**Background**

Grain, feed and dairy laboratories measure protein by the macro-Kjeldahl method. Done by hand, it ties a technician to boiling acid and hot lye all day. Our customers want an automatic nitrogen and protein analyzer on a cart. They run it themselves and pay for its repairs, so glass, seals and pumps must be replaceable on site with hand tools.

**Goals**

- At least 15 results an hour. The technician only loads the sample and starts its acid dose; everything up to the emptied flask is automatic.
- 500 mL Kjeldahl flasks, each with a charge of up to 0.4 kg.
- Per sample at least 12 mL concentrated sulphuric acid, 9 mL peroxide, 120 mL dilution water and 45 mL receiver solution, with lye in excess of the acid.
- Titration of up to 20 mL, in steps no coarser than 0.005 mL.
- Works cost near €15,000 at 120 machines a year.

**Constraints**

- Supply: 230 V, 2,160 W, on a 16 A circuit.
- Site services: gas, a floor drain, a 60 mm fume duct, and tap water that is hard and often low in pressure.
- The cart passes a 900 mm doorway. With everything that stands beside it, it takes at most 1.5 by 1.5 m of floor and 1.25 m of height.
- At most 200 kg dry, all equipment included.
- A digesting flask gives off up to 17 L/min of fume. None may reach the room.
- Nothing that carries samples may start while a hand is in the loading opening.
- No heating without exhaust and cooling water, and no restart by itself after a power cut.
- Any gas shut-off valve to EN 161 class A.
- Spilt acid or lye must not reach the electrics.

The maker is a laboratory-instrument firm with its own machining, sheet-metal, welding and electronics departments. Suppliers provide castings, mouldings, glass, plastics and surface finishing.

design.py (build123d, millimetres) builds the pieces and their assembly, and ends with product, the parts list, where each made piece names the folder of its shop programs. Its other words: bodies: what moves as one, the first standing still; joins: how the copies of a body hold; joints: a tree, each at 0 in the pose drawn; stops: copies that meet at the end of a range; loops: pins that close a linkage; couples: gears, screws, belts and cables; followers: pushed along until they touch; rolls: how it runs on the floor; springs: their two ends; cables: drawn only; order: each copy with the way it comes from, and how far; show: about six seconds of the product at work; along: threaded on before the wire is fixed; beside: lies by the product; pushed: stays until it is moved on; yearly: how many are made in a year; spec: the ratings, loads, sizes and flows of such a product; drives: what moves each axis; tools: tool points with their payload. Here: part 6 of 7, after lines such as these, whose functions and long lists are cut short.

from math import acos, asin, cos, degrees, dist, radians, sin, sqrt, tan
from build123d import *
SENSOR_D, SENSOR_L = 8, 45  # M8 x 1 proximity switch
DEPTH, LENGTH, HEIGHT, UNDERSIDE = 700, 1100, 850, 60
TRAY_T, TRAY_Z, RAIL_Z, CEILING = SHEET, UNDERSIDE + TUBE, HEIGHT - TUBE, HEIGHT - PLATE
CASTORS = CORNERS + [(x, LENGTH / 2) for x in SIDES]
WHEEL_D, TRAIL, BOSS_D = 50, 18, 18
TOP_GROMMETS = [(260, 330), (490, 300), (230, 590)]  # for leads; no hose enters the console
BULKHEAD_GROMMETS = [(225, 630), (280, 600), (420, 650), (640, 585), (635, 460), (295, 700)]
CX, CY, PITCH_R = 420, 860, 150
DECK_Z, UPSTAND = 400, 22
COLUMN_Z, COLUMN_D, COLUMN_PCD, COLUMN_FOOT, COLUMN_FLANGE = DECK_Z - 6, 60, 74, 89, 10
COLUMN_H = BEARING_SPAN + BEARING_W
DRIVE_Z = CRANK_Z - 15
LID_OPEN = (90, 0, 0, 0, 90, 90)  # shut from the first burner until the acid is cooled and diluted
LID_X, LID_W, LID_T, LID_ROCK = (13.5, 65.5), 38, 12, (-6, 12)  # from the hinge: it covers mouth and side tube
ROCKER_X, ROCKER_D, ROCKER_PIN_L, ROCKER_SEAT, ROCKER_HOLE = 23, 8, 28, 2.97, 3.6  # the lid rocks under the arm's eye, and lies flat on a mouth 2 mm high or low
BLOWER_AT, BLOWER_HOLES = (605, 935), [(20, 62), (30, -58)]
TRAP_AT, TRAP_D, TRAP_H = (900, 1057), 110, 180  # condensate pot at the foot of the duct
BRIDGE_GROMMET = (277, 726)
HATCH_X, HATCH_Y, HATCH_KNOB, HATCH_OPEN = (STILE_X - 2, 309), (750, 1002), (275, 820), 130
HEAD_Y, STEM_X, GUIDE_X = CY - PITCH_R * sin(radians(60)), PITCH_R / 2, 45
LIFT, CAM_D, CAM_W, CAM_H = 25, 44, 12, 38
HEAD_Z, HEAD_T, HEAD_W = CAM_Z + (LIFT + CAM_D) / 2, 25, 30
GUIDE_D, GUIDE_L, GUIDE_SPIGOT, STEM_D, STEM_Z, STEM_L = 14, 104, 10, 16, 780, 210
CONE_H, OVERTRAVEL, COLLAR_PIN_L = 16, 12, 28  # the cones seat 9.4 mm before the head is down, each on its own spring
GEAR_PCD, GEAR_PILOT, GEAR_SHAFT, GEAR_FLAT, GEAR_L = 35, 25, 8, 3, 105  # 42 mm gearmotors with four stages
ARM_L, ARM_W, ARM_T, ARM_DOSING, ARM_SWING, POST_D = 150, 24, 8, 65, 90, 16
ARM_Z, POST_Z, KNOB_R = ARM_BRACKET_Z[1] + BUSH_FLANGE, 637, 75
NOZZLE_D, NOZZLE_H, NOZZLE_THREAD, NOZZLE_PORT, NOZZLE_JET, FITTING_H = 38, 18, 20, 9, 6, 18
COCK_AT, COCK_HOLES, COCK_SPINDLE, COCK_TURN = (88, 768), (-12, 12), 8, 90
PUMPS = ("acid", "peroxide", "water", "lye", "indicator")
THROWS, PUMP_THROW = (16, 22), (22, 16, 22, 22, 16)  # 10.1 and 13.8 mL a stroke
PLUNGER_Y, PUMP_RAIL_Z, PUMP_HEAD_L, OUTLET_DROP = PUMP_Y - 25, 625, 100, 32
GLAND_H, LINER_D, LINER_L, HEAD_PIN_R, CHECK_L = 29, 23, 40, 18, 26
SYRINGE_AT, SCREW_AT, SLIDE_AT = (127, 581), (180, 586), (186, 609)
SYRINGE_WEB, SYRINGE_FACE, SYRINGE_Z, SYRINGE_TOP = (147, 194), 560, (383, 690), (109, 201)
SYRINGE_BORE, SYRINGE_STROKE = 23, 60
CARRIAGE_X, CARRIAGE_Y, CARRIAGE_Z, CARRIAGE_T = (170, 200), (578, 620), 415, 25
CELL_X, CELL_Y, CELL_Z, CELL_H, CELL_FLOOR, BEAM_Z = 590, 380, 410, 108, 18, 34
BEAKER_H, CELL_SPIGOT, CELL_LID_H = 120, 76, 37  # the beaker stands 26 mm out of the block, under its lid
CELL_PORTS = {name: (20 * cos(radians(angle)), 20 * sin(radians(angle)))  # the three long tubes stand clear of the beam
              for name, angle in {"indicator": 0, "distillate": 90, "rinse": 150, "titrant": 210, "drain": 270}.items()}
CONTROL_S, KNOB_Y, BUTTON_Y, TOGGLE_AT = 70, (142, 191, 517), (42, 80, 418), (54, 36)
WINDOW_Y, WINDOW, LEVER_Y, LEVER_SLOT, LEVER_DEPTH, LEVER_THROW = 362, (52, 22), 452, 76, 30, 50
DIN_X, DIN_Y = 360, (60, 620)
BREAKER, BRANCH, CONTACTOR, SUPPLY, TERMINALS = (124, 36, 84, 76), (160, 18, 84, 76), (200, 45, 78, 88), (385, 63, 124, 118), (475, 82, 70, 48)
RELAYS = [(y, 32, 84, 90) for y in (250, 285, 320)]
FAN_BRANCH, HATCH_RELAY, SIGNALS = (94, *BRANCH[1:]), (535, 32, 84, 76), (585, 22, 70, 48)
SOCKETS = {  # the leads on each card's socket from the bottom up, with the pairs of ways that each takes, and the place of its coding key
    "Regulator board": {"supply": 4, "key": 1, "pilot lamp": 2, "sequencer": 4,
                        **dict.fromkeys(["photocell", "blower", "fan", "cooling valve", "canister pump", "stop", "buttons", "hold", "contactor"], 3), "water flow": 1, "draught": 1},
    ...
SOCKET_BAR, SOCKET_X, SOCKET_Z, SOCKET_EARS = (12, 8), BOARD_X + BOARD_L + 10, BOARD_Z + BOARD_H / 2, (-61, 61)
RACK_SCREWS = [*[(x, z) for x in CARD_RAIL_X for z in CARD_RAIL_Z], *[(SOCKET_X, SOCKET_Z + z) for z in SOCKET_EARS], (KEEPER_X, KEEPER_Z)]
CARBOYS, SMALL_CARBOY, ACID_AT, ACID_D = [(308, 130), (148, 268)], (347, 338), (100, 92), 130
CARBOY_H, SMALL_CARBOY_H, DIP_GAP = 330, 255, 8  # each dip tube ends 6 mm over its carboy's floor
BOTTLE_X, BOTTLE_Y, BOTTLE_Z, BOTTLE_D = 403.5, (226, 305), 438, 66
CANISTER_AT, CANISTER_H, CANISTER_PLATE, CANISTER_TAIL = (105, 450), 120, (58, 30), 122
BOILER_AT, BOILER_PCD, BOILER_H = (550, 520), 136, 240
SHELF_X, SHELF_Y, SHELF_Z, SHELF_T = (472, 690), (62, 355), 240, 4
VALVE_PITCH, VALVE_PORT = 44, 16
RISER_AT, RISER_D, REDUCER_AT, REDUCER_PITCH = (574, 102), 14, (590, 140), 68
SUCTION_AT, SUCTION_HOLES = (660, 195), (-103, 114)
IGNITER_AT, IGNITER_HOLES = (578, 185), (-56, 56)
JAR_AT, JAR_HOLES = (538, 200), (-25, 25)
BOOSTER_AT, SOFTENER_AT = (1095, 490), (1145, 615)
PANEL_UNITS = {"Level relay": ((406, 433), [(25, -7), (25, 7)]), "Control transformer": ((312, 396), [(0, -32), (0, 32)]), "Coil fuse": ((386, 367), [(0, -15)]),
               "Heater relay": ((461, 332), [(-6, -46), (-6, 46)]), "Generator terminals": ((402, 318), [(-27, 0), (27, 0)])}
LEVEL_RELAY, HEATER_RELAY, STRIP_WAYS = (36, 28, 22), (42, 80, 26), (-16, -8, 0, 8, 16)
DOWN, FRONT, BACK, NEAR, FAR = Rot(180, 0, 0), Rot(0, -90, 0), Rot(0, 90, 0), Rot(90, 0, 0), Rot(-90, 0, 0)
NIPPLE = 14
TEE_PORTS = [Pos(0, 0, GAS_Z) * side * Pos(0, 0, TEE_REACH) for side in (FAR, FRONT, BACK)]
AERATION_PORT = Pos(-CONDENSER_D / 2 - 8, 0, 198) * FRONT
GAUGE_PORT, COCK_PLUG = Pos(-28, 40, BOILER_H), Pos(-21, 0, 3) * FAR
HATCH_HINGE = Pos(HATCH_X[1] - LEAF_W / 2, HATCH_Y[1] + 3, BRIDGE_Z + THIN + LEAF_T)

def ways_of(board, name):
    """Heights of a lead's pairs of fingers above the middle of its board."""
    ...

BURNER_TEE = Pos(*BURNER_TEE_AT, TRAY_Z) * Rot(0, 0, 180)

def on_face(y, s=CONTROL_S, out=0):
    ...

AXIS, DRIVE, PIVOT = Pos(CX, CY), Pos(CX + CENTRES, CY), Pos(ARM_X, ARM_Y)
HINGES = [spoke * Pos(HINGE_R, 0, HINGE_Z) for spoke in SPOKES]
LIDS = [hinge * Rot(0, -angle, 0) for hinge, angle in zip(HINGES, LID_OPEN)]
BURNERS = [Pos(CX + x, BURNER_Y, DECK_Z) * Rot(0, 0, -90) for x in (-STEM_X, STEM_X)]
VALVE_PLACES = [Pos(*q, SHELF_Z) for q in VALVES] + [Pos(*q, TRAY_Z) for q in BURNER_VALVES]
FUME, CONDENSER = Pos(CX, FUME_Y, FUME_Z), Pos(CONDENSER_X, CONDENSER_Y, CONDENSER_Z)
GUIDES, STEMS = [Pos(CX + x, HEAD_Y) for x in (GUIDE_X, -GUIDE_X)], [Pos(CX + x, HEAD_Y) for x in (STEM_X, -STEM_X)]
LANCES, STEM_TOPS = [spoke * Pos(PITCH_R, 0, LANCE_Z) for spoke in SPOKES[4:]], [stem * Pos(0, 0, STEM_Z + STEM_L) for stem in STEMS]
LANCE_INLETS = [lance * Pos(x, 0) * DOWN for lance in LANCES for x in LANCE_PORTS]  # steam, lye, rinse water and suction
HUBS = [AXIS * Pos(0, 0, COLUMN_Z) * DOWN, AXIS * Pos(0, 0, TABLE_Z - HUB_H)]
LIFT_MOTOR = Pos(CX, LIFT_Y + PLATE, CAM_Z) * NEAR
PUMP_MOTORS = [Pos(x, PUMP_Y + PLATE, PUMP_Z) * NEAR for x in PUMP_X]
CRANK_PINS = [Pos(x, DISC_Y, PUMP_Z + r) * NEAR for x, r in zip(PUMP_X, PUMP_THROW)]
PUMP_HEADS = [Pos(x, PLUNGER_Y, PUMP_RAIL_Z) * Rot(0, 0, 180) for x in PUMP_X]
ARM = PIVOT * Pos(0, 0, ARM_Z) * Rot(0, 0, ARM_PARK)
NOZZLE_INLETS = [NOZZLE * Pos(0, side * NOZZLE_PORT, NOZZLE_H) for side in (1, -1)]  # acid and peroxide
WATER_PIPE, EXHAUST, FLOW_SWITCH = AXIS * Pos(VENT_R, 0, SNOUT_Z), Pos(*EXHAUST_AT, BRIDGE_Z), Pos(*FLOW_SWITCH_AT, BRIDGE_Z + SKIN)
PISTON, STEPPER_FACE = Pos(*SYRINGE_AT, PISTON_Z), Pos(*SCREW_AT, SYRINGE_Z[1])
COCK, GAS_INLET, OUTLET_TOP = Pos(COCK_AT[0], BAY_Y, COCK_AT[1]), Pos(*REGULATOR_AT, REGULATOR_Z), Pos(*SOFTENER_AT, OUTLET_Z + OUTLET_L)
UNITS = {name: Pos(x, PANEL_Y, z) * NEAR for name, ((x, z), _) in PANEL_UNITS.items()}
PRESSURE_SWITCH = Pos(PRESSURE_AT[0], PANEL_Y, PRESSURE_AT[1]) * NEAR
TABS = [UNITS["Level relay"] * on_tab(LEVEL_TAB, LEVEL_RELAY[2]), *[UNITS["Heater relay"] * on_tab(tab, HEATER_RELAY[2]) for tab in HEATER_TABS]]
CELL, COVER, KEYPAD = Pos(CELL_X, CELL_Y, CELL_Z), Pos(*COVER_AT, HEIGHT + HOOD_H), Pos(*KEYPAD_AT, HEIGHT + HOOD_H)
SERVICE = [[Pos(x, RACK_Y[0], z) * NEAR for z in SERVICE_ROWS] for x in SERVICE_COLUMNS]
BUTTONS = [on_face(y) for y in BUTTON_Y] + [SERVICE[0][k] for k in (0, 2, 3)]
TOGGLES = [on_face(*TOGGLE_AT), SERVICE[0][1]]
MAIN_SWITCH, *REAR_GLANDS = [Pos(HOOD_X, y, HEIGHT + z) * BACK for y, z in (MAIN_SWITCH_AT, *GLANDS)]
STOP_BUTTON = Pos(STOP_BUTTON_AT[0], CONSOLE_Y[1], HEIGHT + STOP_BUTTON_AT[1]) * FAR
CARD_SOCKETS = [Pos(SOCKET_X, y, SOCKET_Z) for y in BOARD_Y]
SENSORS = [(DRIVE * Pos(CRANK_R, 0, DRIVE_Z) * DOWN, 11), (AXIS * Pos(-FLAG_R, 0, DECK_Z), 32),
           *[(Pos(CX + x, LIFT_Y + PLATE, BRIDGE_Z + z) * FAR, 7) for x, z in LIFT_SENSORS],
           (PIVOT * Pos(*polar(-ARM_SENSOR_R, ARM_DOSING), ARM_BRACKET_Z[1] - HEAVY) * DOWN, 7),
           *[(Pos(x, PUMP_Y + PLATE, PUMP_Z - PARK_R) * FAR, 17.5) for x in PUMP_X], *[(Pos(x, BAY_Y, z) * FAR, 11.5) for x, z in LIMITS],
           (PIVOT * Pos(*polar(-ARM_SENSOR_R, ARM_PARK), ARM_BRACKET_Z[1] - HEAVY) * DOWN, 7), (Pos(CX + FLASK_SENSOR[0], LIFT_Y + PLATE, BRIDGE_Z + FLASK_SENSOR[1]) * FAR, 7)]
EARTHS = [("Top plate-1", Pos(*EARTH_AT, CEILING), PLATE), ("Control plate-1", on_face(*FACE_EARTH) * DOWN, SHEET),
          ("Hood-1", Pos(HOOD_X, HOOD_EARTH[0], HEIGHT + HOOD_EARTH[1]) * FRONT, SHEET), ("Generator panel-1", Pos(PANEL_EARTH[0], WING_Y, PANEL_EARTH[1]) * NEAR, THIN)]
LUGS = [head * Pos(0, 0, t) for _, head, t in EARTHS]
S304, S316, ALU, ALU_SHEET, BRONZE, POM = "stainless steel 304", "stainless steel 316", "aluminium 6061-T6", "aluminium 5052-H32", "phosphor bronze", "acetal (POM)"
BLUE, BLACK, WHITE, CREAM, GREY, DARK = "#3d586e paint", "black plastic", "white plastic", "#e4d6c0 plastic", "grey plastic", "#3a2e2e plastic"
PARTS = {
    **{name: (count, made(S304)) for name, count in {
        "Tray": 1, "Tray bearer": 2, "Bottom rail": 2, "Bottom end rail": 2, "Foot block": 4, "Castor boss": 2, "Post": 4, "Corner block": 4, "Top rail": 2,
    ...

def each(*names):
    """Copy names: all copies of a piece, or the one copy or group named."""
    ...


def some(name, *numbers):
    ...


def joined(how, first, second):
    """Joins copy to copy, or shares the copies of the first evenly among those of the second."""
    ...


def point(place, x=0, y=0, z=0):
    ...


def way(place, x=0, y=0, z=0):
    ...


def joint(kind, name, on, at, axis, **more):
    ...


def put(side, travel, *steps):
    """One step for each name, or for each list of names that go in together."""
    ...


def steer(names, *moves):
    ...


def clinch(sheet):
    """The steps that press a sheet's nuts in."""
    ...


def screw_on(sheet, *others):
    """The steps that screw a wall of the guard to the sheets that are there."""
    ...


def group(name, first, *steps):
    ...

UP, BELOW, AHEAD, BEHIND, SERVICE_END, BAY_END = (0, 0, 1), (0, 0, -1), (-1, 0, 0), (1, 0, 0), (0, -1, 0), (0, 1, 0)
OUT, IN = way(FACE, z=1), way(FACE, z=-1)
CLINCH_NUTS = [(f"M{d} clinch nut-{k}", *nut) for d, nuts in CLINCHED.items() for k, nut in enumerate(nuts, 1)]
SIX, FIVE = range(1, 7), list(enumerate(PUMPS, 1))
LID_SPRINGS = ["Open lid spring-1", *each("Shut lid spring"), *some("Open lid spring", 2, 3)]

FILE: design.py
BOARDS = [name for name in PARTS if name.endswith(" board")]
VALVE_UNITS = list(zip(each("Gas valve", "Water valve", "Steam valve", "Drain valve"), each("Gas valve coil", "Water valve coil", "Steam valve coil", "Drain valve coil")))
SWITCHGEAR = ["Breaker", "Branch breaker", "Contactor", "Solid-state relay", "Power supply", "Terminal block", "Hatch relay", "Signal terminal block"]
STEM_UNITS = [(1, "distilling stem", ["Lance valve-1", "Lance valve-2", "Splash head-1", "Splash dome-1", "Vapour tube-1"]),
              (2, "emptying stem", ["Lance valve-3", "Tube fitting-3", "Overflow elbow-1"])]
PUMP_SEALS = [*some("Plunger seal", 1, 2, 3), "Lye seal-1", "Plunger seal-4"]

BODIES = {
    "frame": ["Tray-1"],
    "index crank": each("Index motor shaft", "Index crank", "Locking disc", "Crank roller", "Roller nut", "Crank washer", "Crank screw"),
    "carousel": each("Carousel shaft", "Bearing inner ring", "Key", "Hub", "Shaft nut", "Slinger", "V-ring", "Shaft spacer", "Geneva wheel", "Wheel screw", "Flag screw",
                     "Hub dowel", "Carousel plate", "Guide post", "Neck guide", "Plate screw", "Lid holder", "Neck clip", "Neck clip screw", "Flask", "Lid pin", "M3 clinch nut"),
    **{f"lid {k}": [f"Lid arm-{k}", f"Rocker pin-{k}", *some("Lid bush", 2 * k - 1, 2 * k)] for k in SIX},
    **{f"lid plate {k}": [f"Lid-{k}"] for k in SIX},
    "hatch": each("Hatch", "Hatch knob", "Hinge leaf", "Hatch screw", *[nut for nut, sheet, _ in CLINCH_NUTS if sheet == "Hatch-1"]),
    "dispenser arm": each("Arm post", "Dispenser arm", "Nozzle", "Nozzle nut", "Arm knob", *some("Tube fitting", 1, 2), *some("Collar", 1, 2), *some("Collar set screw", 1, 2)),
    "lift cam": each("Lift motor shaft", "Lift cam", "Cam set screw"),
    "coupling": each("Coupling head", "Head bush", "Collar pin"),
    **{body: [*[f"{piece}-{k}" for piece in ("Stem", "Stem set screw", "Sealing cone", "Lance", "Lance plug", "Lance cup")], f"Collar-{k + 2}", f"Collar set screw-{k + 2}",
              *fittings] for k, body, fittings in STEM_UNITS},
    **{f"{name} pump": [f"{piece}-{k}" for piece in ("Pump motor shaft", "Pump crank", "Crank set screw", "Crank pin")] for k, name in FIVE},
    **{f"{name} rod": [f"Pump rod-{k}"] for k, name in FIVE},
    **{f"{name} plunger": [f"Plunger-{k}", f"Wrist pin-{k}"] for k, name in FIVE},
    "syringe": each("Carriage", "Guide sleeve", "Piston", "Piston seal", "Piston nut", "Piston rod", "Piston link", "Piston screw", "Potentiometer wiper", "Wiper set screw"),
    "syringe screw": each("Lead screw"),
    "stirrer": each("Stirrer shaft", "Magnet rotor", "Rotor set screw", "Magnet"),
    "dosing lever": each("Dosing lever"),
    "rinse cock": each("Cock lever"),
    **{f"castor {k}": [f"Castor fork-{k}"] for k in SIX},
    **{f"wheel {k}": [f"Castor wheel-{k}"] for k in SIX},
}

JOINTS = [
    joint("hinge", "index crank", "frame", point(DRIVE, z=DRIVE_Z), UP),
    joint("hinge", "carousel", "frame", point(AXIS, z=COLUMN_Z + COLUMN_H / 2), BELOW),
    *[joint("hinge", f"lid {k}", "carousel", point(hinge), way(hinge, y=-1), range=[-angle, 90 - angle]) for k, hinge, angle in zip(SIX, HINGES, LID_OPEN)],
    *[joint("hinge", f"lid plate {k}", f"lid {k}", point(lid, ROCKER_X), way(lid, y=-1), range=list(LID_ROCK), after={"index crank": 0 if angle else 360 * (5 - k)}, slack=True)
      for k, lid, angle in zip(SIX, LIDS, LID_OPEN)],  # it finds its own seat; lifted, it rocks until its groove's floor meets the arm
    joint("hinge", "hatch", "frame", point(HATCH_HINGE), AHEAD, range=[0, HATCH_OPEN]),  # open, it leans on its stop past the upright
    joint("hinge", "dispenser arm", "frame", point(ARM), BELOW, range=[0, ARM_SWING], after={"hatch": HATCH_OPEN},
          holds_by=["Arm bush-3", "Collar-2"]),  # 0.2 N m: it stays where it is put
    joint("hinge", "lift cam", "frame", point(LIFT_MOTOR), BAY_END),
    joint("slide", "coupling", "frame", (CX, HEAD_Y, HEAD_Z), UP, range=[-LIFT, 0]),
    *[joint("slide", body, "coupling", point(STEMS[k - 1], z=HEAD_Z + HEAD_T / 2), UP, range=[0, OVERTRAVEL]) for k, body, _ in STEM_UNITS],
    *[joint("hinge", f"{name} pump", "frame", point(motor), BAY_END) for name, motor in zip(PUMPS, PUMP_MOTORS)],
    *[joint("hinge", f"{name} rod", f"{name} pump", point(pin, z=2), BAY_END) for name, pin in zip(PUMPS, CRANK_PINS)],
    *[joint("slide", f"{name} plunger", "frame", point(head), UP, range=[-2 * throw, 0]) for name, head, throw in zip(PUMPS, PUMP_HEADS, PUMP_THROW)],
    joint("slide", "syringe", "frame", (*SLIDE_AT, CARRIAGE_Z), UP, range=[0, SYRINGE_STROKE]),
    joint("hinge", "syringe screw", "frame", point(STEPPER_FACE), UP),
    joint("hinge", "stirrer", "frame", point(CELL), UP),
    joint("hinge", "dosing lever", "frame", point(on_face(LEVER_Y, out=-LEVER_DEPTH)), SERVICE_END, range=[0, LEVER_THROW], holds_by=["Lever switch-1", "Dosing lever-1"]),
    joint("hinge", "rinse cock", "frame", point(COCK * COCK_PLUG, z=36), SERVICE_END, range=[0, COCK_TURN], holds_by=["Rinse cock-1", "Cock lever-1"]),
    *[joint("hinge", f"castor {k}", "frame", (x, y, UNDERSIDE - 5), UP) for k, (x, y) in zip(SIX, CASTORS)],
    *[joint("hinge", f"wheel {k}", f"castor {k}", (x + TRAIL, y, WHEEL_D / 2), BAY_END) for k, (x, y) in zip(SIX, CASTORS)],
]

JOINS = [
    # TIG welds; the frame is pickled as a whole, and the splash wall painted afterwards
    *[j for name in ("Tray bearer", "Bottom rail", "Bottom end rail", "Inner brace", "Splash wall", "Partition leg", "Hoop post", "Canister post", "Canister leg", "Deck leg", "Shelf leg")
      for j in joined("weld", name, "Tray")],
    *[j for pair in (("Foot block", "Bottom rail"), ("Castor boss", "Bottom rail"), ("Post", "Foot block"), ("Corner block", "Post"), ("Corner block", "Top rail"),
                     ("Top rail", "Cross rail"), ("Outer brace", "Top rail-1"), ("Outer brace", "Post-2"), ("Inner brace", "Outer brace"),
                     ("Brace packer", "Post-2"), ("Brace packer", "Inner brace"), ("Riser", "Top plate"), ("Top plate", "Cross rail"),
                     ("Top plate", "Service end rail"), ("Top rail", "Top plate"), ("Bulkhead", "Top plate"), ("Bulkhead strip", "Bulkhead"),
                     ("Back panel", "Top plate"), ("Stop pin", "Arm bracket"), ("Cam guard", "Bridge"), ("Hoop post-3", "Hazard tag"), ("Hoop post-2", "Acid hoop"),
                     ("Partition leg", "Partition"), ("Bottle hoop", "Partition"), ("Hoop post-1", "Acid hoop"), ("Hazard tag", "Acid hoop"),
                     ("Funnel bracket", "Top rail-1"), ("Lid holder", "Carousel plate"), ("Lid ramp", "Bridge"), ("Dispenser arm", "Arm post"),
                     ("Drip roof", "Bulkhead"), ("Drip roof", "Back panel"), ("Rear deck rim", "Deck"), ("Front deck rim", "Deck"), ("Front deck rim", "Rear deck rim"),
                     ("Deck spout", "Deck"), ("Guide post", "Carousel plate"), ("Guide post", "Neck guide"), ("Water pipe", "Bridge"), ("Deck sleeve", "Deck"),
                     ("Bottom rail", "Tray bearer-1"), ("Bottom rail", "Tray bearer-2"), ("Cover peg", "Top rail-1"), ("Regulator bracket", "Bottom end rail-1"),
                     ("Splash head", "Stem-1"), ("Vapour tube", "Splash head"), ("Splash dome", "Splash head"), ("Piston rod", "Piston link"),
                     ("Vent grille", "Vent cover")) for j in joined("weld", *pair)],
    *joined("weld", "Spill tray top", "Spill tray"),  # by hot gas
    *[[f"Crush sleeve-{k}", f"{rail} rail-1", "weld"] for rail, sleeves in (("Service end", (1, 3)), ("Cross", (2, 4))) for k in sleeves],
    *[[f"Bridge sleeve-{k}", "Cross rail-1" if k % 2 else "Bay end rail-1", "weld"] for k in range(1, 5)],
    *[[f"Foot block-{k}", f"Bottom end rail-{2 - k % 2}", "weld"] for k in range(1, 5)],
    *[[f"Corner block-{k}", "Service end rail-1" if k % 2 else "Bay end rail-1", "weld"] for k in range(1, 5)],
    # Plastic bushes are also captive by their flanges, and each cone bears on its lance
    *[j for pair in (("Bearing outer ring", "Column"), ("Bearing inner ring", "Carousel shaft"), ("V-ring", "Slinger"), ("Lid bush", "Lid arm"), ("Lid pin", "Lid holder"),
                     ("Head bush", "Coupling head"), ("Sealing cone", "Stem"), ("Arm bush-1", "Arm bracket"), ("Arm bush-2", "Arm bracket"), ("Drip funnel", "Funnel grommet"),
                     ("Hub dowel", "Hub"), ("Collar pin", "Coupling head"), ("Gland liner", "Pump gland"), ("Pump head pin", "Pump panel"), ("Guide sleeve", "Carriage"),
                     ("Wrist pin", "Plunger"), ("Thrust bush", "Syringe frame"), ("Knob", "Potentiometer"), ("Riser bush", "Riser"), ("Panel stud", "Control plate"),
                     ("Rocker pin", "Lid arm"), ("Cover standoff", "Vent grille"))
      for j in joined("press", *pair)],
    *[[flag, "Heater relay-1" if k else "Level relay-1", "press"] for k, flag in enumerate(each("Flag terminal"))],
    *[[nut, sheet, "press"] for nut, sheet, _ in CLINCH_NUTS],
    *[[stud, sheet, "press"] for stud, (sheet, _, _) in zip(each("Earth stud"), EARTHS)],
    # Ground tapers, pushed home by hand
    *[j for pair in (("Hose stopper", "Acid bottle"), ("Filling stopper", "Acid bottle")) for j in joined("press", *pair)],
    *[j for pair in (("Magnet", "Magnet rotor"), ("Vent mat", "Vent grille"), ("Softener pipe", "Softener head"), ("Softener elbow", "Softener pipe")) for j in joined("glue", *pair)],
    *joined("clamp", "Neck clip", "Flask"),
    *joined("clamp", "Tube clip", "Fume collector"), *joined("clamp", "Condenser clip", "Condenser"),
    *[j for name in SWITCHGEAR for j in joined("snap", name, "DIN rail")],
    # Compression fittings, whose nut swages an olive on the tube and can be undone
    *[j for pair in (("Inlet pipe", "Gas elbow"), ("Inlet pipe", "Regulator union"), ("Valve pipe", "Gas elbow"), ("Valve pipe", "Union elbow"), ("Union elbow", "Gas valve-1"),
                     ("Overflow elbow", "Stem-2")) for j in joined("crimp", *pair)],
    *[j for pair in (("Lye carboy", "Tray"), ("Indicator carboy", "Tray"), ("Water carboy", "Tray"), ("Acid bottle", "Tray"), ("Spill tray", "Tray"), ("Waste can", "Spill tray"),
                     ("Small bottle", "Bottle shelf"), ("Beaker", "Optical block"), ("Stir bar", "Beaker"), ("Cell lid", "Optical block"), ("Burner grid", "Burner"),
                     ("Keypad case", "Hood"), ("Sample plunger", "Hood")) for j in joined("rests", *pair)],
]

ORDER = [
    # Welded frame
    {"put": ["Tray-1"]}, *clinch("Tray-1"),
    *put(BELOW, 60, "Tray bearer", "Bottom rail", "Bottom end rail", "Foot block", "Castor boss"), *put(SERVICE_END, 30, "Regulator bracket"),
    *group("partition", "Partition", clinch("Partition-1")),
    *put(UP, 700, "Deck leg", "Shelf leg", "Partition leg", "Splash wall", "Canister post", "Canister leg", "Hoop post", "Acid hoop", "Hazard tag", "@partition", "Bottle hoop",
         "Post", "Outer brace", "Brace packer", "Inner brace", "Corner block", "Top rail", "Service end rail", "Bay end rail", "Cross rail", "Funnel bracket", "Cover peg"),
    *group("bulkhead", "Bulkhead", clinch("Bulkhead-1")), *group("back panel", "Back panel", clinch("Back panel-1")),
    *group("top plate", "Top plate", clinch("Top plate-1"), put(BELOW, 100, "Earth stud-1", "@bulkhead", "Bulkhead strip", "@back panel", "Riser"), put(AHEAD, 260, "Drip roof")),
    *put(UP, 650, "@top plate"), *put(BELOW, 30, *each("Crush sleeve", "Bridge sleeve")),
    # Castors, catches and grommets, once the frame is pickled
    *put(BELOW, 80, *[[f"Castor stem-{k}", f"Castor fork-{k}", f"Castor wheel-{k}"] for k in SIX]),
    *put(BELOW, 30, *each("Panel catch", "Catch screw")),
    *put(UP, 30, "Tie foot", some("Tie screw", 1, 2), "Leak probe", "Probe screw"),
    *put(UP, 30, each("Grommet")[:len(TOP_GROMMETS)]), *put(BAY_END, 30, each("Grommet")[len(TOP_GROMMETS):], "Distillate grommet"),
    *put(AHEAD, 100, "Bottle shelf", "Bottle shelf screw"),
    *group("burner tee", "Burner tee", *[put(way(BURNER_TEE * port, z=1), 20, nipple) for port, nipple in zip(TEE_PORTS, each("Hose nipple"))]),
    *put(UP, 100, "@burner tee", *VALVE_UNITS[1:3], "Burner valve screw"), *put(BELOW, 20, "Burner tee screw"),
    # Deck with the indexer
    *group("crank", "Index crank", put(UP, 20, "Crank roller"), put(BELOW, 10, "Roller nut")),
    *group("index drive", "Drive plate", put(BELOW, 60, ["Index motor", "Index motor shaft"], "Proximity switch-1", "Switch nut-1"),
           put(UP, 80, "Index motor screw", "@crank", "Locking disc", "Crank washer", "Crank screw", "Drive pillar"),
           put(BELOW, 40, some("Pillar screw", 1, 2, 3, 4))),
    *group("slinger", "Slinger", put(BELOW, 30, "V-ring")),
    *[step for k, hub in enumerate(HUBS, 1) for step in group(f"hub {k}", f"Hub-{k}", put(way(hub, z=1), 20, f"Hub dowel-{k}"))],
    *group("rear rim", "Rear deck rim", clinch("Rear deck rim-1")), *group("front rim", "Front deck rim", clinch("Front deck rim-1")),
    *group("column", "Column", put(BELOW, 20, "Column seal")),
    *[step for k, burner in enumerate(BURNERS, 1) for step in group(
        f"burner {k}", f"Burner foot-{k}", put(way(burner, x=-1), 20, f"Needle valve-{k}"),
        put(UP, 60, f"Burner-{k}", f"Gas jet-{k}", f"Burner grid-{k}", some("Electrode", 2 * k - 1, 2 * k)))],
    *group("deck", "Deck", clinch("Deck-1"), put(UP, 30, "@rear rim", "@front rim", "Deck spout", "Deck sleeve", "@column"), put(BELOW, 30, "Column screw"),
           put(UP, 400, "Carousel shaft", ["Bearing outer ring-2", "Bearing inner ring-2"], "@slinger", "Shaft spacer"),
           put(BELOW, 100, ["Bearing outer ring-1", "Bearing inner ring-1"]), put(BEHIND, 30, "Key"), put(UP, 80, "@hub 2"),
           put(BELOW, 100, "@hub 1", "Shaft nut-1", "Geneva wheel", "Wheel screw"), put(UP, 20, "Flag screw"),
           put(BELOW, 100, "@index drive"), put(BELOW, 220, "Drive guard", "Guard screw"),
           put(UP, 400, "Shaft nut-2", some("Sealing washer", 5, 6, 7, 8), some("Pillar screw", 5, 6, 7, 8), "Proximity switch-2", "Switch nut-2", "@burner 1", "@burner 2",
               "Burner screw", "Heat shield", "Shield screw", "Blower", "Blower screw")),
    *group("spill tray", "Spill tray", put(UP, 20, "Spill tray top")),
    *steer(["@spill tray"], (0, 0, 330), (0, 400, 0)), *steer(["Waste can"], (0, 0, 330), (0, 400, 0)),
    *steer(["@deck"], (0, 0, 10), (600, 0, 0)),
    *put(UP, 40, some("Sealing washer", 1, 2, 3, 4), "Deck screw"), *put(SERVICE_END, 30, *each("Deck tie screw")),
    # Carousel
    *[step for k, lid in zip(SIX, LIDS) for step in group(
        f"lid {k}", f"Lid arm-{k}", put(way(lid, y=-1), 20, f"Lid bush-{2 * k - 1}"), put(way(lid, y=1), 20, f"Lid bush-{2 * k}", LID_SPRINGS[k - 1]),
        put(way(lid, z=-1), 20, f"Lid-{k}"), put(way(lid, y=1), 40, f"Rocker pin-{k}"))],
    *[step for k in SIX for step in group(f"holder {k}", f"Lid holder-{k}", clinch(f"Lid holder-{k}"))],
    *group("table", "Carousel plate", put(UP, 30, *[f"@holder {k}" for k in SIX]), put(BELOW, 30, "Guide post", "Neck guide"),
           *[put(way(hinge, x=1), 60, f"Neck clip-{k}", f"Neck clip screw-{k}") for k, hinge in zip(SIX, HINGES)]),
    *steer(["@table"], (0, 0, 25), (0, 26, 0), (0, 0, 220)), *put(UP, 150, "Plate screw"),
    *[step for k in (1, 2, 3, 4) for step in put(way(HINGES[k - 1], x=1), 120, f"Flask-{k}")],
    *[step for k, hinge in zip(SIX, HINGES) for step in put(UP, 120, f"@lid {k}") + put(way(hinge, y=1), 30, f"Lid pin-{k}")],
    # Dispenser arm
    *group("arm", "Arm post", put(UP, 30, "Dispenser arm", "Arm knob", "Nozzle", *some("Tube fitting", 1, 2)), put(BELOW, 20, "Nozzle nut")),
    *group("arm brake", "Collar-2", put(UP, 30, "Arm bush-3", "Arm spring")),
    *group("dispenser", "Arm bracket", put(UP, 40, "Stop pin", "Arm bush-2"), put(BELOW, 50, "Arm bush-1", some("Proximity switch", 5, 13), some("Switch nut", 5, 13)),
           steer(["@arm brake"], (0, 0, -30), (0, 80, 0)), put(UP, 170, "@arm"), put(BELOW, 30, "Collar-1"), put(AHEAD, 40, some("Collar set screw", 1, 2))),
    *put(UP, 200, "Funnel grommet", "Drip funnel"), *put(BAY_END, 40, ["Rinse cock", "Cock lever"]), *put(SERVICE_END, 30, "Cock screw"),
    # End guard, and the bridge with ramp, coupling, fume collector and exhaust fan
    *group("end guard", "End guard", clinch("End guard-1"), put(BAY_END, 20, ["Glazing gasket", "Sight glass"])),
    *put(UP, 460, "@end guard"), *screw_on("End guard", "Front deck rim"),
    *group("lift drive", "Lift bracket", put(BAY_END, 70, ["Lift motor", "Lift motor shaft"], some("Proximity switch", 3, 4, 14), some("Switch nut", 3, 4, 14)),
           put(SERVICE_END, 40, "Lift motor screw", "Lift cam"), put(BELOW, 50, "Cam set screw")),
    *group("head", "Coupling head", put(UP, 80, "Head bush", "Collar pin")),
    *group("bridge", "Bridge", put(UP, 20, "Cam guard"), put(BELOW, 40, "Lid ramp"), put(UP, 150, "Water pipe", "Bridge grommet", "Exhaust fan", "@lift drive"),
           put(UP, 150, "Lift bracket screw", "Guide rod", "@head"),
           put(BELOW, 100, "Exhaust fan screw", "Guide washer", "Guide screw", "Tube clip", some("Tube clip screw", 1, 2), "Fume collector")),
    *put(UP, 150, "@bridge"), *put(BELOW, 40, *each("Bridge washer", "Bridge bolt")),
    *group("stem 1", "Stem-1", put(UP, 20, "Splash head"), steer(["Vapour tube"], (-19, 0, 0), (0, 0, 40)), put(UP, 50, "Splash dome"),
           put(BELOW, STEM_L, "Collar-3"), put(BEHIND, 20, "Collar set screw-3")),
    *group("stem 2", "Stem-2", put(UP, 50, "Collar-4", "Overflow elbow"), put(AHEAD, 20, "Collar set screw-4")),
    *[step for (k, _, fittings), side in zip(STEM_UNITS, (BEHIND, AHEAD)) for step in (
        *group(f"lance {k}", f"Lance-{k}", put(way(LANCES[k - 1], x=1), 20, f"Lance plug-{k}"), put(BELOW, 50, f"Lance cup-{k}", *fittings[:2])),
        *put(UP, 200, f"@stem {k}"), *steer([f"Head spring-{k}"], (0, 0, -72), way(LANCES[k - 1], x=60)),
        *steer([f"@lance {k}"], (0, 0, -36), [150 * v for v in side], (0, 120, 0)),
        *steer([f"Stem set screw-{k}"], way(LANCES[k - 1], y=20), way(LANCES[k - 1], x=75), (0, 0, -290)),
        *steer([f"Sealing cone-{k}"], (0, 0, -20), [40 * v for v in side]))],
    *steer(["Flask-5"], way(HINGES[4], x=50), (300, 0, 0)), *steer(["Flask-6"], way(HINGES[5], x=50), (-160, 0, 0), (0, 500, 0)),
    *group("stile", "Guard stile", clinch("Guard stile-1"), put(AHEAD, 20, some("Guard grommet", 1, 2, 3))),
    *steer(["@stile"], (-2, 2.5, 0), (-90, 0, 0), (0, 0, -25), (0, 240, 0), (0, 0, 500)), *screw_on("Guard stile", "Bulkhead", "Front deck rim"),
    # Syringe drive
    *group("piston", "Piston", put(UP, 20, "Piston seal")),
    *group("piston rod", "Piston link", put(BAY_END, 20, "Piston rod"), put(UP, 30, "Piston nut", "@piston")),
    *group("carriage", "Carriage", put(UP, 40, "Guide sleeve"), put(SERVICE_END, 30, "@piston rod", "Piston screw")),
    *group("burette", "Syringe barrel", put(UP, 20, "Barrel washer")),
    *group("refill valve", "Refill valve", put(BELOW, 20, "Barrel seal")),
    *group("syringe drive", "Syringe frame", clinch("Syringe frame-1"), put(UP, 30, "Thrust bush"), put(BELOW, 30, "@burette"), put(UP, 60, "@refill valve"),
           steer(["@carriage"], (0, 0, -21), (0, 120, 0)), put(BAY_END, 60, "Stop sleeve"), put(UP, 360, "Slide rod", ["Stepper", "Lead screw"]),
           put(BELOW, 20, "Slide rod screw", "Stepper screw"),
           put(SERVICE_END, 40, ["Travel potentiometer", "Potentiometer wiper"], "Potentiometer screw", "Web screw"), put(BELOW, 15, "Wiper set screw")),
    *steer(["@syringe drive"], (0, -300, 0), (-250, 0, 0)), *put(BAY_END, 60, "Syringe frame screw", some("Proximity switch", 11, 12), some("Switch nut", 11, 12)),
    # Titration cell, condenser and steam generator
    *group("generator panel", "Generator panel", clinch("Generator panel-1"), put(BAY_END, 20, "Earth stud-4", "Panel grommet"),
           put(SERVICE_END, 50, "Earth lug-4", "Earth nut-4", *PANEL_UNITS, each("Generator panel screw")[4:], "Pressure switch", "Flag terminal"),
           put(BAY_END, 30, "Small panel nut-7")),
    *steer(["@generator panel"], (0, -2, 2), (-180, 0, 10), (0, -110, 0), (-420, 0, 0)),
    *put(UP, 30, some("Generator panel screw", 1, 2)), *put(SERVICE_END, 30, some("Generator panel screw", 3, 4)),
    *group("magnet rotor", "Magnet rotor", put(UP, 20, "Magnet")),
    *group("cell", "Cell bracket", clinch("Cell bracket-1"), put(BELOW, 60, ["Stirrer motor", "Stirrer shaft"]), put(UP, 40, "Stirrer screw", "@magnet rotor"),
           put(SERVICE_END, 50, "Rotor set screw"), put(UP, 40, "Optical block"),
           put(BELOW, 60, "Block screw"), put(AHEAD, 30, "Photocell"), put(BEHIND, 30, "Cell lamp"), put(UP, 150, "Beaker", "Stir bar", "Cell lid", "Rinse jet")),
    *steer(["@cell"], (0, -200, 0), (250, 0, 0)), *put(BAY_END, 30, "Cell bracket screw"),
    *group("condenser", "Condenser", put(way(CONDENSER * AERATION_PORT, z=1), 20, "Aeration valve")),
    *put(BAY_END, 80, "Condenser clip", some("Tube clip screw", 3, 4)), *steer(["@condenser"], (0, 80, 0), (150, 0, 0)),
    *steer(["Steam generator"], (0, 0, 5), (250, 0, 0)), *put(UP, 30, *some("Generator screw", 1, 3)),
    *steer(["Generator screw-2"], (0, 0, 30), (0, -110, 0)),
    # Dosing pumps
    *[step for k, _ in FIVE for step in group(f"gland {k}", f"Pump gland-{k}", put(UP, 50, f"Gland liner-{k}"))
      + group(f"plunger {k}", f"Plunger-{k}", put(UP, 40, f"Pump rod-{k}"), put(BAY_END, 40, f"Wrist pin-{k}"))
      + group(f"pump head {k}", f"Pump head-{k}", put(UP, 40, PUMP_SEALS[k - 1]), put(BELOW, 30, f"Suction valve-{k}"), put(BAY_END, 30, f"Delivery valve-{k}"))],
    *group("pumps", "Pump panel", clinch("Pump panel-1"), put(BELOW, 20, "Pump head pin"),
           put(BAY_END, 100, *[[f"Pump motor-{k}", f"Pump motor shaft-{k}"] for k, _ in FIVE], some("Proximity switch", *range(6, 11)), some("Switch nut", *range(6, 11))),
           put(SERVICE_END, 80, "Pump motor screw", "Pump crank"), put(UP, 50, "Crank set screw"), steer([f"@gland {k}" for k, _ in FIVE], (0, 0, 20), (0, -100, 0)),
           put(BELOW, 220, [f"@plunger {k}" for k, _ in FIVE], [f"@pump head {k}" for k, _ in FIVE]), put(SERVICE_END, 60, "Crank pin")),
    *steer(["@pumps"], (0, 0, -40), (500, 0, 0)), *put(UP, 30, "Pump panel screw"),
    # Water and gas
    *put(UP, 100, "Ignition unit", "Ignition unit screw", "Gas elbow", *each("Line filter")),
    *group("valve shelf", "Valve shelf", put(UP, 130, *VALVE_UNITS[3:], "Water reducer", "Suction pump", some("Foot screw", *range(3, 17)))),
    *steer(["@valve shelf"], (0, 0, 1), (300, 0, 0)), *put(UP, 20, *each("Shelf screw")), *steer(["Valve pipe"], (12, 0, 0), (0, -100, 0)),
    *put(UP, 20, "Union elbow"), *steer(VALVE_UNITS[0], (0, 12, 0), (0, 0, 100), (0, -200, 0)),
    *put(UP, 12, *some("Foot screw", 1, 2)), *put(UP, 30, "Riser bush-1"), *put(BELOW, 30, "Riser bush-2"),
    *group("regulator", "Regulator union", put(BEHIND, 20, ["Gas regulator", "Regulator cap"])),
    *put(UP, 30, "Inlet pipe"), *steer(["@regulator"], (12, 0, 0), (0, -80, 0)), *put(BELOW, 40, "Regulator screw"),
    *steer(["Filter cartridge", "Filter bowl"], (0, 0, -60), (0, -30, 0), (250, 0, 0)), *put(UP, 30, "Filter screw"),
    *put(UP, 150, ["Canister", "Canister pump"], "Canister bracket", "Canister screw", "Canister tie", "Small bottle"), *put(BELOW, 30, "Tie nut"),
    *[step for name in ("Earth lug-5", "Tie screw-3") for step in steer([name], (14, 0, 0), (0, 0, 80), (-150, 0, 0))],
    # Vessels
    *put(UP, 260, "Acid bottle", "Hose stopper", "Filling stopper"),
    *[step for name, cap in zip(("Lye carboy", "Indicator carboy", "Water carboy"), each("Carboy cap", "Water carboy cap"))
      for step in group(name.lower(), name, put(UP, CARBOY_H, cap))],
    *steer(["@water carboy"], (0, 0, 5), (0, -500, 0)), *steer(["@indicator carboy"], (0, 0, 5), (-300, 0, 0)), *steer(["@lye carboy"], (0, 0, 5), (20, 0, 0), (0, -300, 0)),
    # Card rack
    *group("rack wall", "Rack wall", clinch("Rack wall-1")),
    *group("rack", "Service panel", clinch("Service panel-1"), put(SERVICE_END, 50, some("Push button", 4, 5, 6), "Toggle switch-2", "Pilot lamp", "Fuse holder"),
           put(BAY_END, 80, some("Large panel nut", 4, 5, 6), some("Small panel nut", 2, 3, 4, 5, 6)), put(BEHIND, 30, "Stay"), put(AHEAD, 30, "Stay screw-1"),
           put(BAY_END, 80, "Card rail", "Socket bar", "@rack wall"), put(BEHIND, 50, *zip(each("Card socket"), each("Coding key")), "Socket screw"),
           put(AHEAD, 220, "Card rail screw", BOARDS, "Card keeper"),
           put(SERVICE_END, 30, each("Rack screw")[:len(RACK_SCREWS)]), put(BAY_END, 30, each("Rack screw")[len(RACK_SCREWS):])),
    *steer(["@rack"], (0, 0, -50), (0, -500, 0)), *put(UP, 30, "Rack hanger screw"), *put(BEHIND, 30, "Stay screw-2"),
    # Console
    *put(UP, 150, "DIN rail", "DIN rail screw", *SWITCHGEAR, "Earth lug-1", "Earth nut-1"),
    *group("control plate", "Control plate", put(OUT, 50, "Panel stud", "Earth stud-2", "Trim bar", some("Push button", 1, 2, 3), "Toggle switch-1"),
           put(IN, 50, "Trim screw", some("Large panel nut", 1, 2, 3), "Small panel nut-1", "Potentiometer", "Display"),
           put(IN, 100, ["Lever switch", "Dosing lever"], "Stud nut", "Earth lug-2", "Earth nut-2"), put(OUT, 40, "Potentiometer nut", "Knob")),
    *group("console", "Brow bar", put(OUT, 80, "@control plate", "Face screw"), put(SERVICE_END, 30, "Service cheek"), put(BEHIND, 50, "Rear bar"),
           put(BAY_END, 50, "Bay cheek", some("Cheek screw", 5, 6, 7, 8), "Stop button"), put(SERVICE_END, 40, some("Cheek screw", 1, 2, 3, 4), "Large panel nut-9")),
    *put(UP, 200, "@console"), *put(BELOW, 45, *some("Console bolt", 1, 2, 3)), *steer(["Console bolt-4"], (0, 0, -45), (0, -30, 0), (0, 0, -270)),
    *steer(["@dispenser"], (-2, 0, 0), (0, 75, 0), (0, 0, 250)), *put(SERVICE_END, 20, *each("Arm bracket screw")),
    *group("vent cover", "Vent grille", put(UP, 30, "Cover standoff", "Vent cover", "Vent mat")),
    *group("hood", "Hood", put(BEHIND, 60, "Earth stud-3"), put(BELOW, 160, "Fan"), put(UP, 50, "Fan screw"), put(BELOW, 160, "Fan nut"),
           put(UP, 50, "@vent cover"), put(BELOW, 160, "Cover screw"),
           put(BEHIND, 60, "Main switch", "Main switch screw", "Cable gland"), put(AHEAD, 60, "Main switch nut", some("Large panel nut", 7, 8), "Earth lug-3", "Earth nut-3")),
    *steer(["@hood"], (0, 0, 30), (60, 0, 0), (0, 0, 200)), *put(BEHIND, 60, "Hood screw"),
    *put(UP, 150, ["Keypad case", "Keypad fascia", "Keypad keys", "Keypad window", "Printer flap"], "Sample plunger",
         ["Booster pump", "Booster cowl"], ["Softener", "Softener head"], "Softener pipe", "Softener elbow", "Condensate trap"),
    # The guard is closed last
    *group("roof", "Guard roof", clinch("Guard roof-1"), put(UP, 40, some("Guard grommet", 4, 5, 6), "Flow switch"), put(BELOW, 40, "Large panel nut-10")),
    *steer(["@roof"], (0, 0, 70), (200, 0, 0)), *put(UP, 30, "Roof screw"),
    *group("back guard", "Back guard", clinch("Back guard-1")), *steer(["@back guard"], (0, 0, 19.5), (100, 0, 0)),
    *screw_on("Back guard", "Rear deck rim", "Guard roof", "End guard"),
    *group("front guard", "Front guard", clinch("Front guard-1")), *put(UP, 460, "@front guard"), *screw_on("Front guard", "Front deck rim", "End guard", "Guard stile"),
    *group("hatch", "Hatch", clinch("Hatch-1"), put(UP, 30, "Hatch knob", ["Hinge switch", "Hinge leaf"], "Hatch screw")), *put(UP, 150, "@hatch", "Hinge screw"),
]


# Leads and hoses

BEND = 3.6  # bend radius, in diameters
LEAD, MAINS, EARTH, TUBING, RUBBER, AMBER, BRAID = "#5c5c5c plastic", "black rubber", "#9ab030 plastic", WHITE, "#7a3328 plastic", "#b89a68 plastic", S304
BLUE_CORE, YELLOW_CORE = "#4a7898 plastic", "#a89850 plastic"


def socket(board, name):
    """A lead's tags behind its card's socket; neighbours leave from opposite rows."""
    ways, row = ways_of(f"{board} board", name), list(SOCKETS[f"{board} board"]).index(name) % 2
    return CARD_SOCKETS[list(SOCKETS).index(f"{board} board")] * Pos(SOCKET_BAR[0] / 2 + 3, 5 * row - 2.5, sum(ways) / len(ways)) * BACK


def input_tag(k):
    """The sequencer's tag for input k; four inputs share the pair of supply tags between them."""
    bank, tag = divmod(k - 1, 4)
    return CARD_SOCKETS[2] * Pos(SOCKET_BAR[0] / 2 + 3, 5 * (tag % 2) - 2.5, ways_of("Sequencer board", f"inputs {bank}")[tag // 2 * 2]) * BACK


def terminal(unit, side, k):
    y, width, length, high = unit
    return Pos(DIN_X + side * (length / 2 - 6), y - width / 2 + 6 + 10 * k, HEIGHT + 0.7 * high)


def switch_plug(k):
    face, reach = SENSORS[k - 1]
    return face * Pos(0, 0, SENSOR_L - reach)


def motor_plug(motor):
    return motor * Pos(0, 24, 9 - GEAR_L) * FAR


def coil_plug(k):
    return VALVE_PLACES[k] * Pos(0, 0, 75)


def rear_of(place, depth, aside=0):
    return place * Pos(0, aside, -depth) * DOWN


def nipple(unit, port):
    return unit * port * Pos(0, 0, NIPPLE)


def valve_port(k, side):
    return VALVE_PLACES[k] * Pos(0, 0, VALVE_PORT) * side * Pos(0, 0, 18)


def pump_inlet(k):
    return PUMP_HEADS[k] * Pos(0, 0, -PUMP_HEAD_L - CHECK_L) * DOWN


def pump_outlet(k):
    return PUMP_HEADS[k] * Pos(0, -22 - CHECK_L, -OUTLET_DROP) * NEAR


def cell_port(name):
    return CELL * Pos(*CELL_PORTS[name], CELL_H + CELL_LID_H)


def strip_way(k, side):
    """Where a lead enters the steam generator's terminal strip, from above (FAR) or below (NEAR)."""
    return UNITS["Generator terminals"] * Pos(STRIP_WAYS[k], 0, 7) * side * Pos(0, 0, 9)


def flag(k):
    return TABS[k] * Pos(12, 0, 7) * BACK


def into(body, place):
    return [body, point(place), way(place, z=-1)]


def dip(port, depth):
    """The end of a hose that goes on through a lid or cap."""
    return [into("frame", port * Pos(0, 0, -depth))]


def to_bridge(k, z):
    """Corners of lead k of the loom that passes the bulkhead and rises through the bridge to z."""
    row, column = divmod(k, 4)
    (x, low), aside = BULKHEAD_GROMMETS[-1], 4.5 * column - 8
    low, riser = low + 3 - 6 * row, (BRIDGE_GROMMET[0] + aside, BRIDGE_GROMMET[1] - 12 + 5 * row)
    return (230 + aside, 590 - aside, low), (x + aside, 590 - aside, low), (x + aside, 660, low), (*riser, low), (*riser, z)


def over_arm(k):
    """Up the hollow post, past the knob and down into the nozzle's fitting."""
    side = 1 - 2 * k
    places = [ARM * Pos(x, y + side * 3.2, z) * turn for x, y, z, turn in (
        (0, 0, ARM_T + 30, DOWN), (30, 4, 64, Rot(0, 0, 20) * FRONT), (KNOB_R, 24, 66, FRONT), (ARM_L - 24, 7 + 5 * side, 68, Rot(0, 0, -16) * FRONT))]
    return [into("dispenser arm", place) for place in (*places, NOZZLE_INLETS[k] * Pos(0, 0, FITTING_H))]


def up_to_lance(k):
    """The free end of a hose, which follows its stem."""
    return [into(STEM_UNITS[k // 2][1], LANCE_INLETS[k] * Pos(0, 0, CHECK_L if k < 3 else FITTING_H))]


def cable(d, finish, start, end, *route, first=(), then=()):
    """Leaves one port and enters another, dressed round corners (tuples) and hanging freely through points (lists of tuples)."""
    stations = [(start.position, False), *[(Vector(p), p is item) for item in route for p in (item if isinstance(item, list) else [item])], (end.position, False)]
    through = [*[["frame", point(place), way(place, z=1)] for place in (*first, start)]]
    for (a, after_corner), (p, corner), (b, before_corner) in zip(stations, stations[1:], stations[2:]):
        u, v = (p - a).normalized(), (b - p).normalized()
        back = min(BEND * d * tan(radians(u.get_angle(v) / 2)), (p - a).length / (1 + after_corner) - 0.2, (b - p).length / (1 + before_corner) - 0.2)
        for q, heading in ((p - u * back, u), (p + v * back, v)) if corner else ((p, (u + v).normalized()),):
            through.append(["frame", [round(c, 2) for c in q], [round(c, 4) for c in heading]])
    return {"d": d, "finish": finish, "through": [*through, into("frame", end), *then]}

BOILER, IGNITER, CANISTER, ACID = (Pos(*at, TRAY_Z) for at in (BOILER_AT, IGNITER_AT, CANISTER_AT, ACID_AT))
REDUCER, SUCTION, JAR, TRAP = Pos(*REDUCER_AT, SHELF_Z), Pos(*SUCTION_AT, SHELF_Z), Pos(*JAR_AT, CEILING), Pos(*TRAP_AT)
BOTTLE_CAPS = [Pos(BOTTLE_X, y, BOTTLE_Z + 126) for y in BOTTLE_Y]
# Controls in the order of their looms, each with its depth
CONTROLS = [(on_face(KNOB_Y[2]), 20), (on_face(LEVER_Y), LEVER_DEPTH + 16), (BUTTONS[2], 28), (on_face(KNOB_Y[1]), 20), (on_face(KNOB_Y[0]), 20), (TOGGLES[0], 24)]
RUN_BUTTONS = [(BUTTONS[1], 28), (BUTTONS[0], 28)]  # start, which closes, and off, which opens
REFILL = Pos(*SYRINGE_AT, SYRINGE_Z[1] + 15)

# Rails
#   230 V 16 A: cord, main switch, terminal block and breaker, then the 24 V 15 A power supply, the contactor
#     and, through a 2 A branch breaker of its own, the exhaust fan (0.3 A).
#   Earth: frame, control plate, hood and generator panel each have a stud and a lead of their own; the cheeks are bolted to the frame through bare threads.
#   230 V behind the contactor: solid-state relay 3 for the steam generator (8 A), and through the 2 A branch breaker relays 1 and 2
#     for the ignition unit (0.2 A) and the index motor (0.3 A), whose line also passes the hatch relay: the hinge switch drops it when the hatch is lifted.
#   24 V AC 0.25 A from the control transformer, behind solid-state relay 3: level relay's contact, coil fuse, pressure switch and the heater relay's coil
#     in series, so the steam generator is cut off on both poles when it runs dry or its steam is shut in.
#   24 V 3 A, fuse 1 (T4 A): regulator board, with blower, fan, cooling valve, canister pump, keypad unit, sensors and stop loop;
#     it gives 5 V 1 A (sequencer, lamp).
#   24 V 4.5 A at once, contactor and fuse 2 (F5 A): output board, with a MOSFET, a diode and a resettable fuse for each of five pump motors
#     (0.6 A, 2 A stalled), lift motor (0.2 A), stirrer, refill valve, suction pump (1.7 A) and seven valves (0.25 A): main gas, two burners, feed, steam,
#     drain and rinse. Each burner's valve stays open only while its own flame relay sees a flame.
#   24 V 0.5 A, contactor and fuse 3 (T1 A): syringe board, with 12 V 1 A and two 0.6 A bridges for the stepper (0.4 A).
# Inputs
#   Sequencer board: switch 1 crank parked, 2 flask one, 3 and 4 coupling up and down, 5 arm over the flask, 6 to 10 pumps parked, 11 and 12 syringe ends,
#     13 arm parked, 14 cone seated on a flask, without which no lye or steam is given; 15 hatch shut, 16 leak; two flames, boiler level, air flow, draught,
#     water flow, contactor held in, both panels, and the keypad unit by RS-232 over terminals of its own.
#   Syringe board: travel potentiometer.
# The stop button drops the contactor, which cuts all drives and the steam generator and shuts all three gas valves; blower, fans, cooling water and drain run on.
# The draught switch and the flow switch behind the condenser lie in series with it, so nothing is heated without exhaust and cooling water.
# The contactor holds itself in, so after a stop or a power cut nothing restarts until the start button is pressed.
# Each cable carries all the cores of its unit
CABLES = [
    # Mains
    cable(9.8, MAINS, REAR_GLANDS[0] * Pos(0, 0, -8) * DOWN, rear_of(MAIN_SWITCH, 50, 10), (565, 250, 900), (565, 140, 915), first=[Pos(1000, 900, 5) * FRONT,
          Pos(760, 640, 5) * NEAR, Pos(730, 560, 90), Pos(730, 370, 820), Pos(735, 295, 900) * NEAR, REAR_GLANDS[0] * Pos(0, 0, 25) * DOWN]),  # cord
    cable(7, MAINS, rear_of(MAIN_SWITCH, 50, -10), terminal(TERMINALS, 1, 0), (435, 120, 915), (435, 440, 915), (389, 440, 915)),
    cable(3, EARTH, terminal(TERMINALS, 1, 7), LUGS[0] * Pos(0, -5, 2.5) * Rot(60, 0, 0), (389, 510, 905), (435, 510, 905), (435, 510, 858), (435, 575, 858)),
    cable(3, EARTH, terminal(TERMINALS, -1, 7), LUGS[1] * Pos(5, 0, 2.5) * Rot(0, 60, 0), (331, 510, 905), (300, 510, 905), (300, 510, 865), (300, 560, 865), (81, 560, 865),
          (81, 575, 931)),
    cable(3, EARTH, terminal(TERMINALS, 1, 6), LUGS[2] * Pos(0, 5, 2.5) * Rot(-60, 0, 0), (389, 500, 905), (425, 500, 905), (425, 500, 875), (425, 205, 875),
          (645, 205, 875), (645, 205, 930)),
    cable(5, MAINS, terminal(TERMINALS, -1, 0), terminal(BREAKER, -1, 0), (331, 440, 910), (285, 440, 910), (285, 440, 865), (285, 112, 865), (285, 112, 930),
          (324, 112, 930)),
    cable(5, MAINS, terminal(BREAKER, 1, 2), terminal(CONTACTOR, 1, 2), (393, 132, 950), (393, 204, 950)),
    cable(5, MAINS, terminal(BREAKER, 1, 0), terminal(SUPPLY, 1, 0), (396, 112, 960), (455, 112, 960), (455, 360, 960), (416, 360, 960)),
    cable(5, MAINS, terminal(CONTACTOR, -1, 3), terminal(RELAYS[2], -1, 1), (324, 214, 955), (324, 320, 955)),
    cable(5, MAINS, terminal(CONTACTOR, -1, 2), terminal(BRANCH, -1, 0), (324, 204, 945), (324, 157, 945)),
    cable(4, MAINS, terminal(BRANCH, 1, 0), terminal(RELAYS[0], -1, 1), (396, 157, 945), (350, 157, 945), (350, 250, 945), (324, 250, 945)),
    cable(4, MAINS, terminal(RELAYS[0], -1, 0), terminal(RELAYS[1], -1, 1), (324, 240, 945), (324, 285, 945)),
    cable(7, MAINS, terminal(RELAYS[2], -1, 2), strip_way(2, NEAR), (324, 330, 940), (270, 330, 940), (270, 330, 500), (270, 421.5, 500), (270, 421.5, 280),
          (402, 421.5, 280)),
    cable(4, MAINS, terminal(RELAYS[1], -1, 2), terminal(HATCH_RELAY, 1, 0), (324, 295, 980), (396, 295, 980), (396, 525, 980)),
    cable(6, MAINS, terminal(HATCH_RELAY, 1, 2), DRIVE * Pos(0, -62, DRIVE_Z - 89) * NEAR, (396, 545, 950), (480, 545, 950), (480, 295, 950), (480, 295, 390), (480, 620, 390),
          (480, 620, 350), (480, 755, 350), (480, 755, 241), (520, 755, 241)),
    cable(4, MAINS, terminal(BREAKER, 1, 1), terminal(FAN_BRANCH, 1, 0), (396, 122, 930), (396, 91, 930)),
    cable(5, MAINS, terminal(FAN_BRANCH, -1, 0), EXHAUST * Pos(25, -84, 40) * BACK, (324, 91, 970), (230, 91, 970), (230, 590, 970), (230, 590, 745), (222, 550, 745),
          (222, 550, 703), *to_bridge(0, 895), (310, 699, 895), (535, 699, 895), (535, 934, 895)),
    cable(5, MAINS, terminal(RELAYS[0], -1, 2), IGNITER * Pos(-23, 44, 50) * FAR, (324, 260, 945), (574, 260, 945), (574, 260, 885), (574, 102, 885), (574, 102, 195),
          (610, 102, 195), (610, 250, 195), (555, 250, 195), (555, 250, 135)),  # down the riser
    cable(9, WHITE, Pos(*BOOSTER_AT, 298) * Pos(-58, -20) * NEAR, Pos(905, 830, 5) * NEAR, [(1030, 425, 342), (975, 430, 386), (905, 445, 372), (840, 560, 220),
          (880, 760, 30)]),  # the booster's own cord
    # Steam generator: heater, earth, coil loop, level probe and the pressure switch's tube
    cable(4, BLUE_CORE, strip_way(3, FAR), flag(1), [(422, 406, 351)]),
    cable(4, YELLOW_CORE, strip_way(4, FAR), flag(2), [(424, 409, 344)]),
    cable(7, MAINS, UNITS["Heater relay"] * Pos(13, -HEATER_RELAY[1] / 2, 13) * NEAR * Rot(-20, 0, 0), BOILER * Pos(-35, -10, BOILER_H + 28), (474, 402, 255), (474, 470, 255),
          (470, 470, 384), (515, 510, 384)),
    cable(2.5, EARTH, strip_way(0, FAR), LUGS[3] * Pos(-2, -4.5, 2.5) * Rot(0, 0, -25) * Rot(60, 0, 0), [(370, 416, 350), (372, 414, 392), (371, 416, 410)]),
    cable(4, MAINS, strip_way(0, NEAR), UNITS["Control transformer"] * Pos(-12, -17, 30) * NEAR, (386, 421.5, 292), (300, 410, 292)),
    cable(2.5, MAINS, UNITS["Control transformer"] * Pos(12, 17, 30) * FAR, flag(0), (324, 398.5, 438), (360, 399, 438), (372, 399.5, 429)),
    cable(2.5, MAINS, UNITS["Level relay"] * Pos(14, -13, 12) * NEAR, UNITS["Coil fuse"] * Pos(9, 0, 8) * BACK, (420, 418, 367)),
    cable(3, BLUE_CORE, UNITS["Coil fuse"] * Pos(-9, 0, 12) * FRONT, PRESSURE_SWITCH * Pos(-10.5, 0, 22), [(360, 403, 376), (349, 390, 398), (362, 386, 418), (381, 391, 409)]),
    cable(3, BLUE_CORE, PRESSURE_SWITCH * Pos(0, -12.5, 17) * NEAR, strip_way(2, FAR), [(403, 408, 366), (405, 415, 345)]),
    cable(2.5, YELLOW_CORE, strip_way(1, FAR), flag(4), [(402, 410, 342), (425, 394, 338), (446, 393, 337)]),
    cable(3, "#77705f plastic", UNITS["Control transformer"] * Pos(14, -6, 30) * BACK, flag(3), [(345, 388, 399), (368, 378, 407), (403, 380, 387), (432, 387, 355)]),
    cable(3, LEAD, UNITS["Level relay"] * Pos(17, -4, 14) * BACK, BOILER * Pos(-35, 10, BOILER_H + 28), (450, 414.5, 429), (450, 410, 396), (480, 410, 396), (480, 460, 396),
          (515, 530, 396)),
    cable(4, TUBING, rear_of(PRESSURE_SWITCH, 20), nipple(BOILER, GAUGE_PORT), (399, 475, 403), (399, 475, 360), (440, 560, 360), (522, 560, 360)),
    # 24 V
    cable(4, RUBBER, terminal(SUPPLY, -1, 2), terminal(CONTACTOR, -1, 0), (304, 380, 960), (304, 184, 960), (275, 184, 960), (275, 184, 930), (327, 184, 930)),
    cable(4, RUBBER, terminal(SUPPLY, -1, 4), rear_of(SERVICE[1][1], 30, 3), (304, 400, 950), (270, 400, 950), (270, 320, 950), (270, 320, 785), (327, 320, 785),
          (327, 90, 785), (327, 90, 757)),
    cable(4, RUBBER, terminal(CONTACTOR, 1, 0), rear_of(SERVICE[1][2], 30, 3), (393, 184, 930), (480, 184, 930), (480, 290, 930), (480, 290, 728), (295, 290, 728),
          (295, 75, 728), (327, 75, 728)),
    cable(4, RUBBER, terminal(CONTACTOR, 1, 1), rear_of(SERVICE[1][3], 30, 3), (393, 194, 935), (485, 194, 935), (485, 290, 935), (485, 290, 699), (327, 290, 699)),
    cable(4, RUBBER, socket("Regulator", "supply"), rear_of(SERVICE[1][1], 30, -3), (275, 166, 697), (275, 75, 697), (327, 75, 697), (327, 75, 751)),
    cable(4, RUBBER, socket("Output", "supply"), rear_of(SERVICE[1][2], 30, -3), (300, 230, 748), (300, 230, 722), (300, 75, 722), (327, 75, 722)),
    cable(4, RUBBER, socket("Syringe", "supply"), rear_of(SERVICE[1][3], 30, -3), (327, 344, 757), (327, 344, 693)),
    cable(3, LEAD, socket("Regulator", "pilot lamp"), rear_of(SERVICE[1][0], 30), (275, 166, 707), (275, 70, 707), (275, 70, 783), (327, 70, 783)),
    cable(3, LEAD, socket("Regulator", "fan"), COVER * Pos(-36, 60, -17) * FAR, (275, 166, 739), (275, 200, 739), (455, 200, 739), (455, 300, 739), (480, 300, 739),
          (480, 300, 980)),
    cable(4, LEAD, socket("Regulator", "blower"), Pos(*BLOWER_AT, DECK_Z + 52) * Pos(45, 0), (280, 170, 732), (280, 225, 732), (280, 225, 585), (280, 465, 585),
          (495, 465, 585), (495, 622, 585), (630, 622, 585), (630, 760, 585), (650, 935, 585)),
    # Stop loop
    cable(3, LEAD, socket("Regulator", "stop"), rear_of(STOP_BUTTON, 36), (290, 170, 762), (290, 170, 842), (290, 425, 842), (325, 425, 842), (325, 510, 842),
          (220, 510, 842), (220, 600, 842), (220, 600, 930), (130, 600, 930)),
    cable(3, LEAD, socket("Regulator", "buttons"), rear_of(*RUN_BUTTONS[0], 3), (285, 166, 770), (285, 225, 770), (265, 225, 770), (265, 225, 830), (265, 330, 830),
          (265, 330, 893), (115, 330, 893), (115, 80, 893), (93, 80, 893)),
    cable(3, LEAD, socket("Regulator", "hold"), terminal(CONTACTOR, -1, 1), (285, 170, 777), (285, 170, 838), (265, 170, 838), (265, 320, 838), (265, 320, 925),
          (265, 194, 925), (327, 194, 925)),
    cable(3, LEAD, socket("Regulator", "contactor"), terminal(CONTACTOR, 1, 3), (285, 166, 785), (285, 166, 835), (265, 166, 835), (265, 325, 835), (265, 325, 945),
          (265, 285, 945), (393, 285, 945), (393, 285, 925), (393, 214, 925)),
    cable(3, LEAD, socket("Regulator", "water flow"), FLOW_SWITCH * Pos(-18, 0, 26) * FRONT, (305, 170, 790), (305, 430, 790), (305, 430, 600), (226, 430, 600), (226, 550, 600),
          (226, 550, 703), *to_bridge(1, 882), (310, 699, 882), (545, 699, 882), (545, 930, 882)),
    cable(3, LEAD, socket("Regulator", "draught"), EXHAUST * Pos(-25, -84, 22) * FRONT, (310, 166, 793), (310, 425, 793), (310, 425, 595), (222, 425, 595), (222, 560, 595),
          (222, 560, 691), *to_bridge(9, 877), (316, 735, 877), (316, 934, 877)),
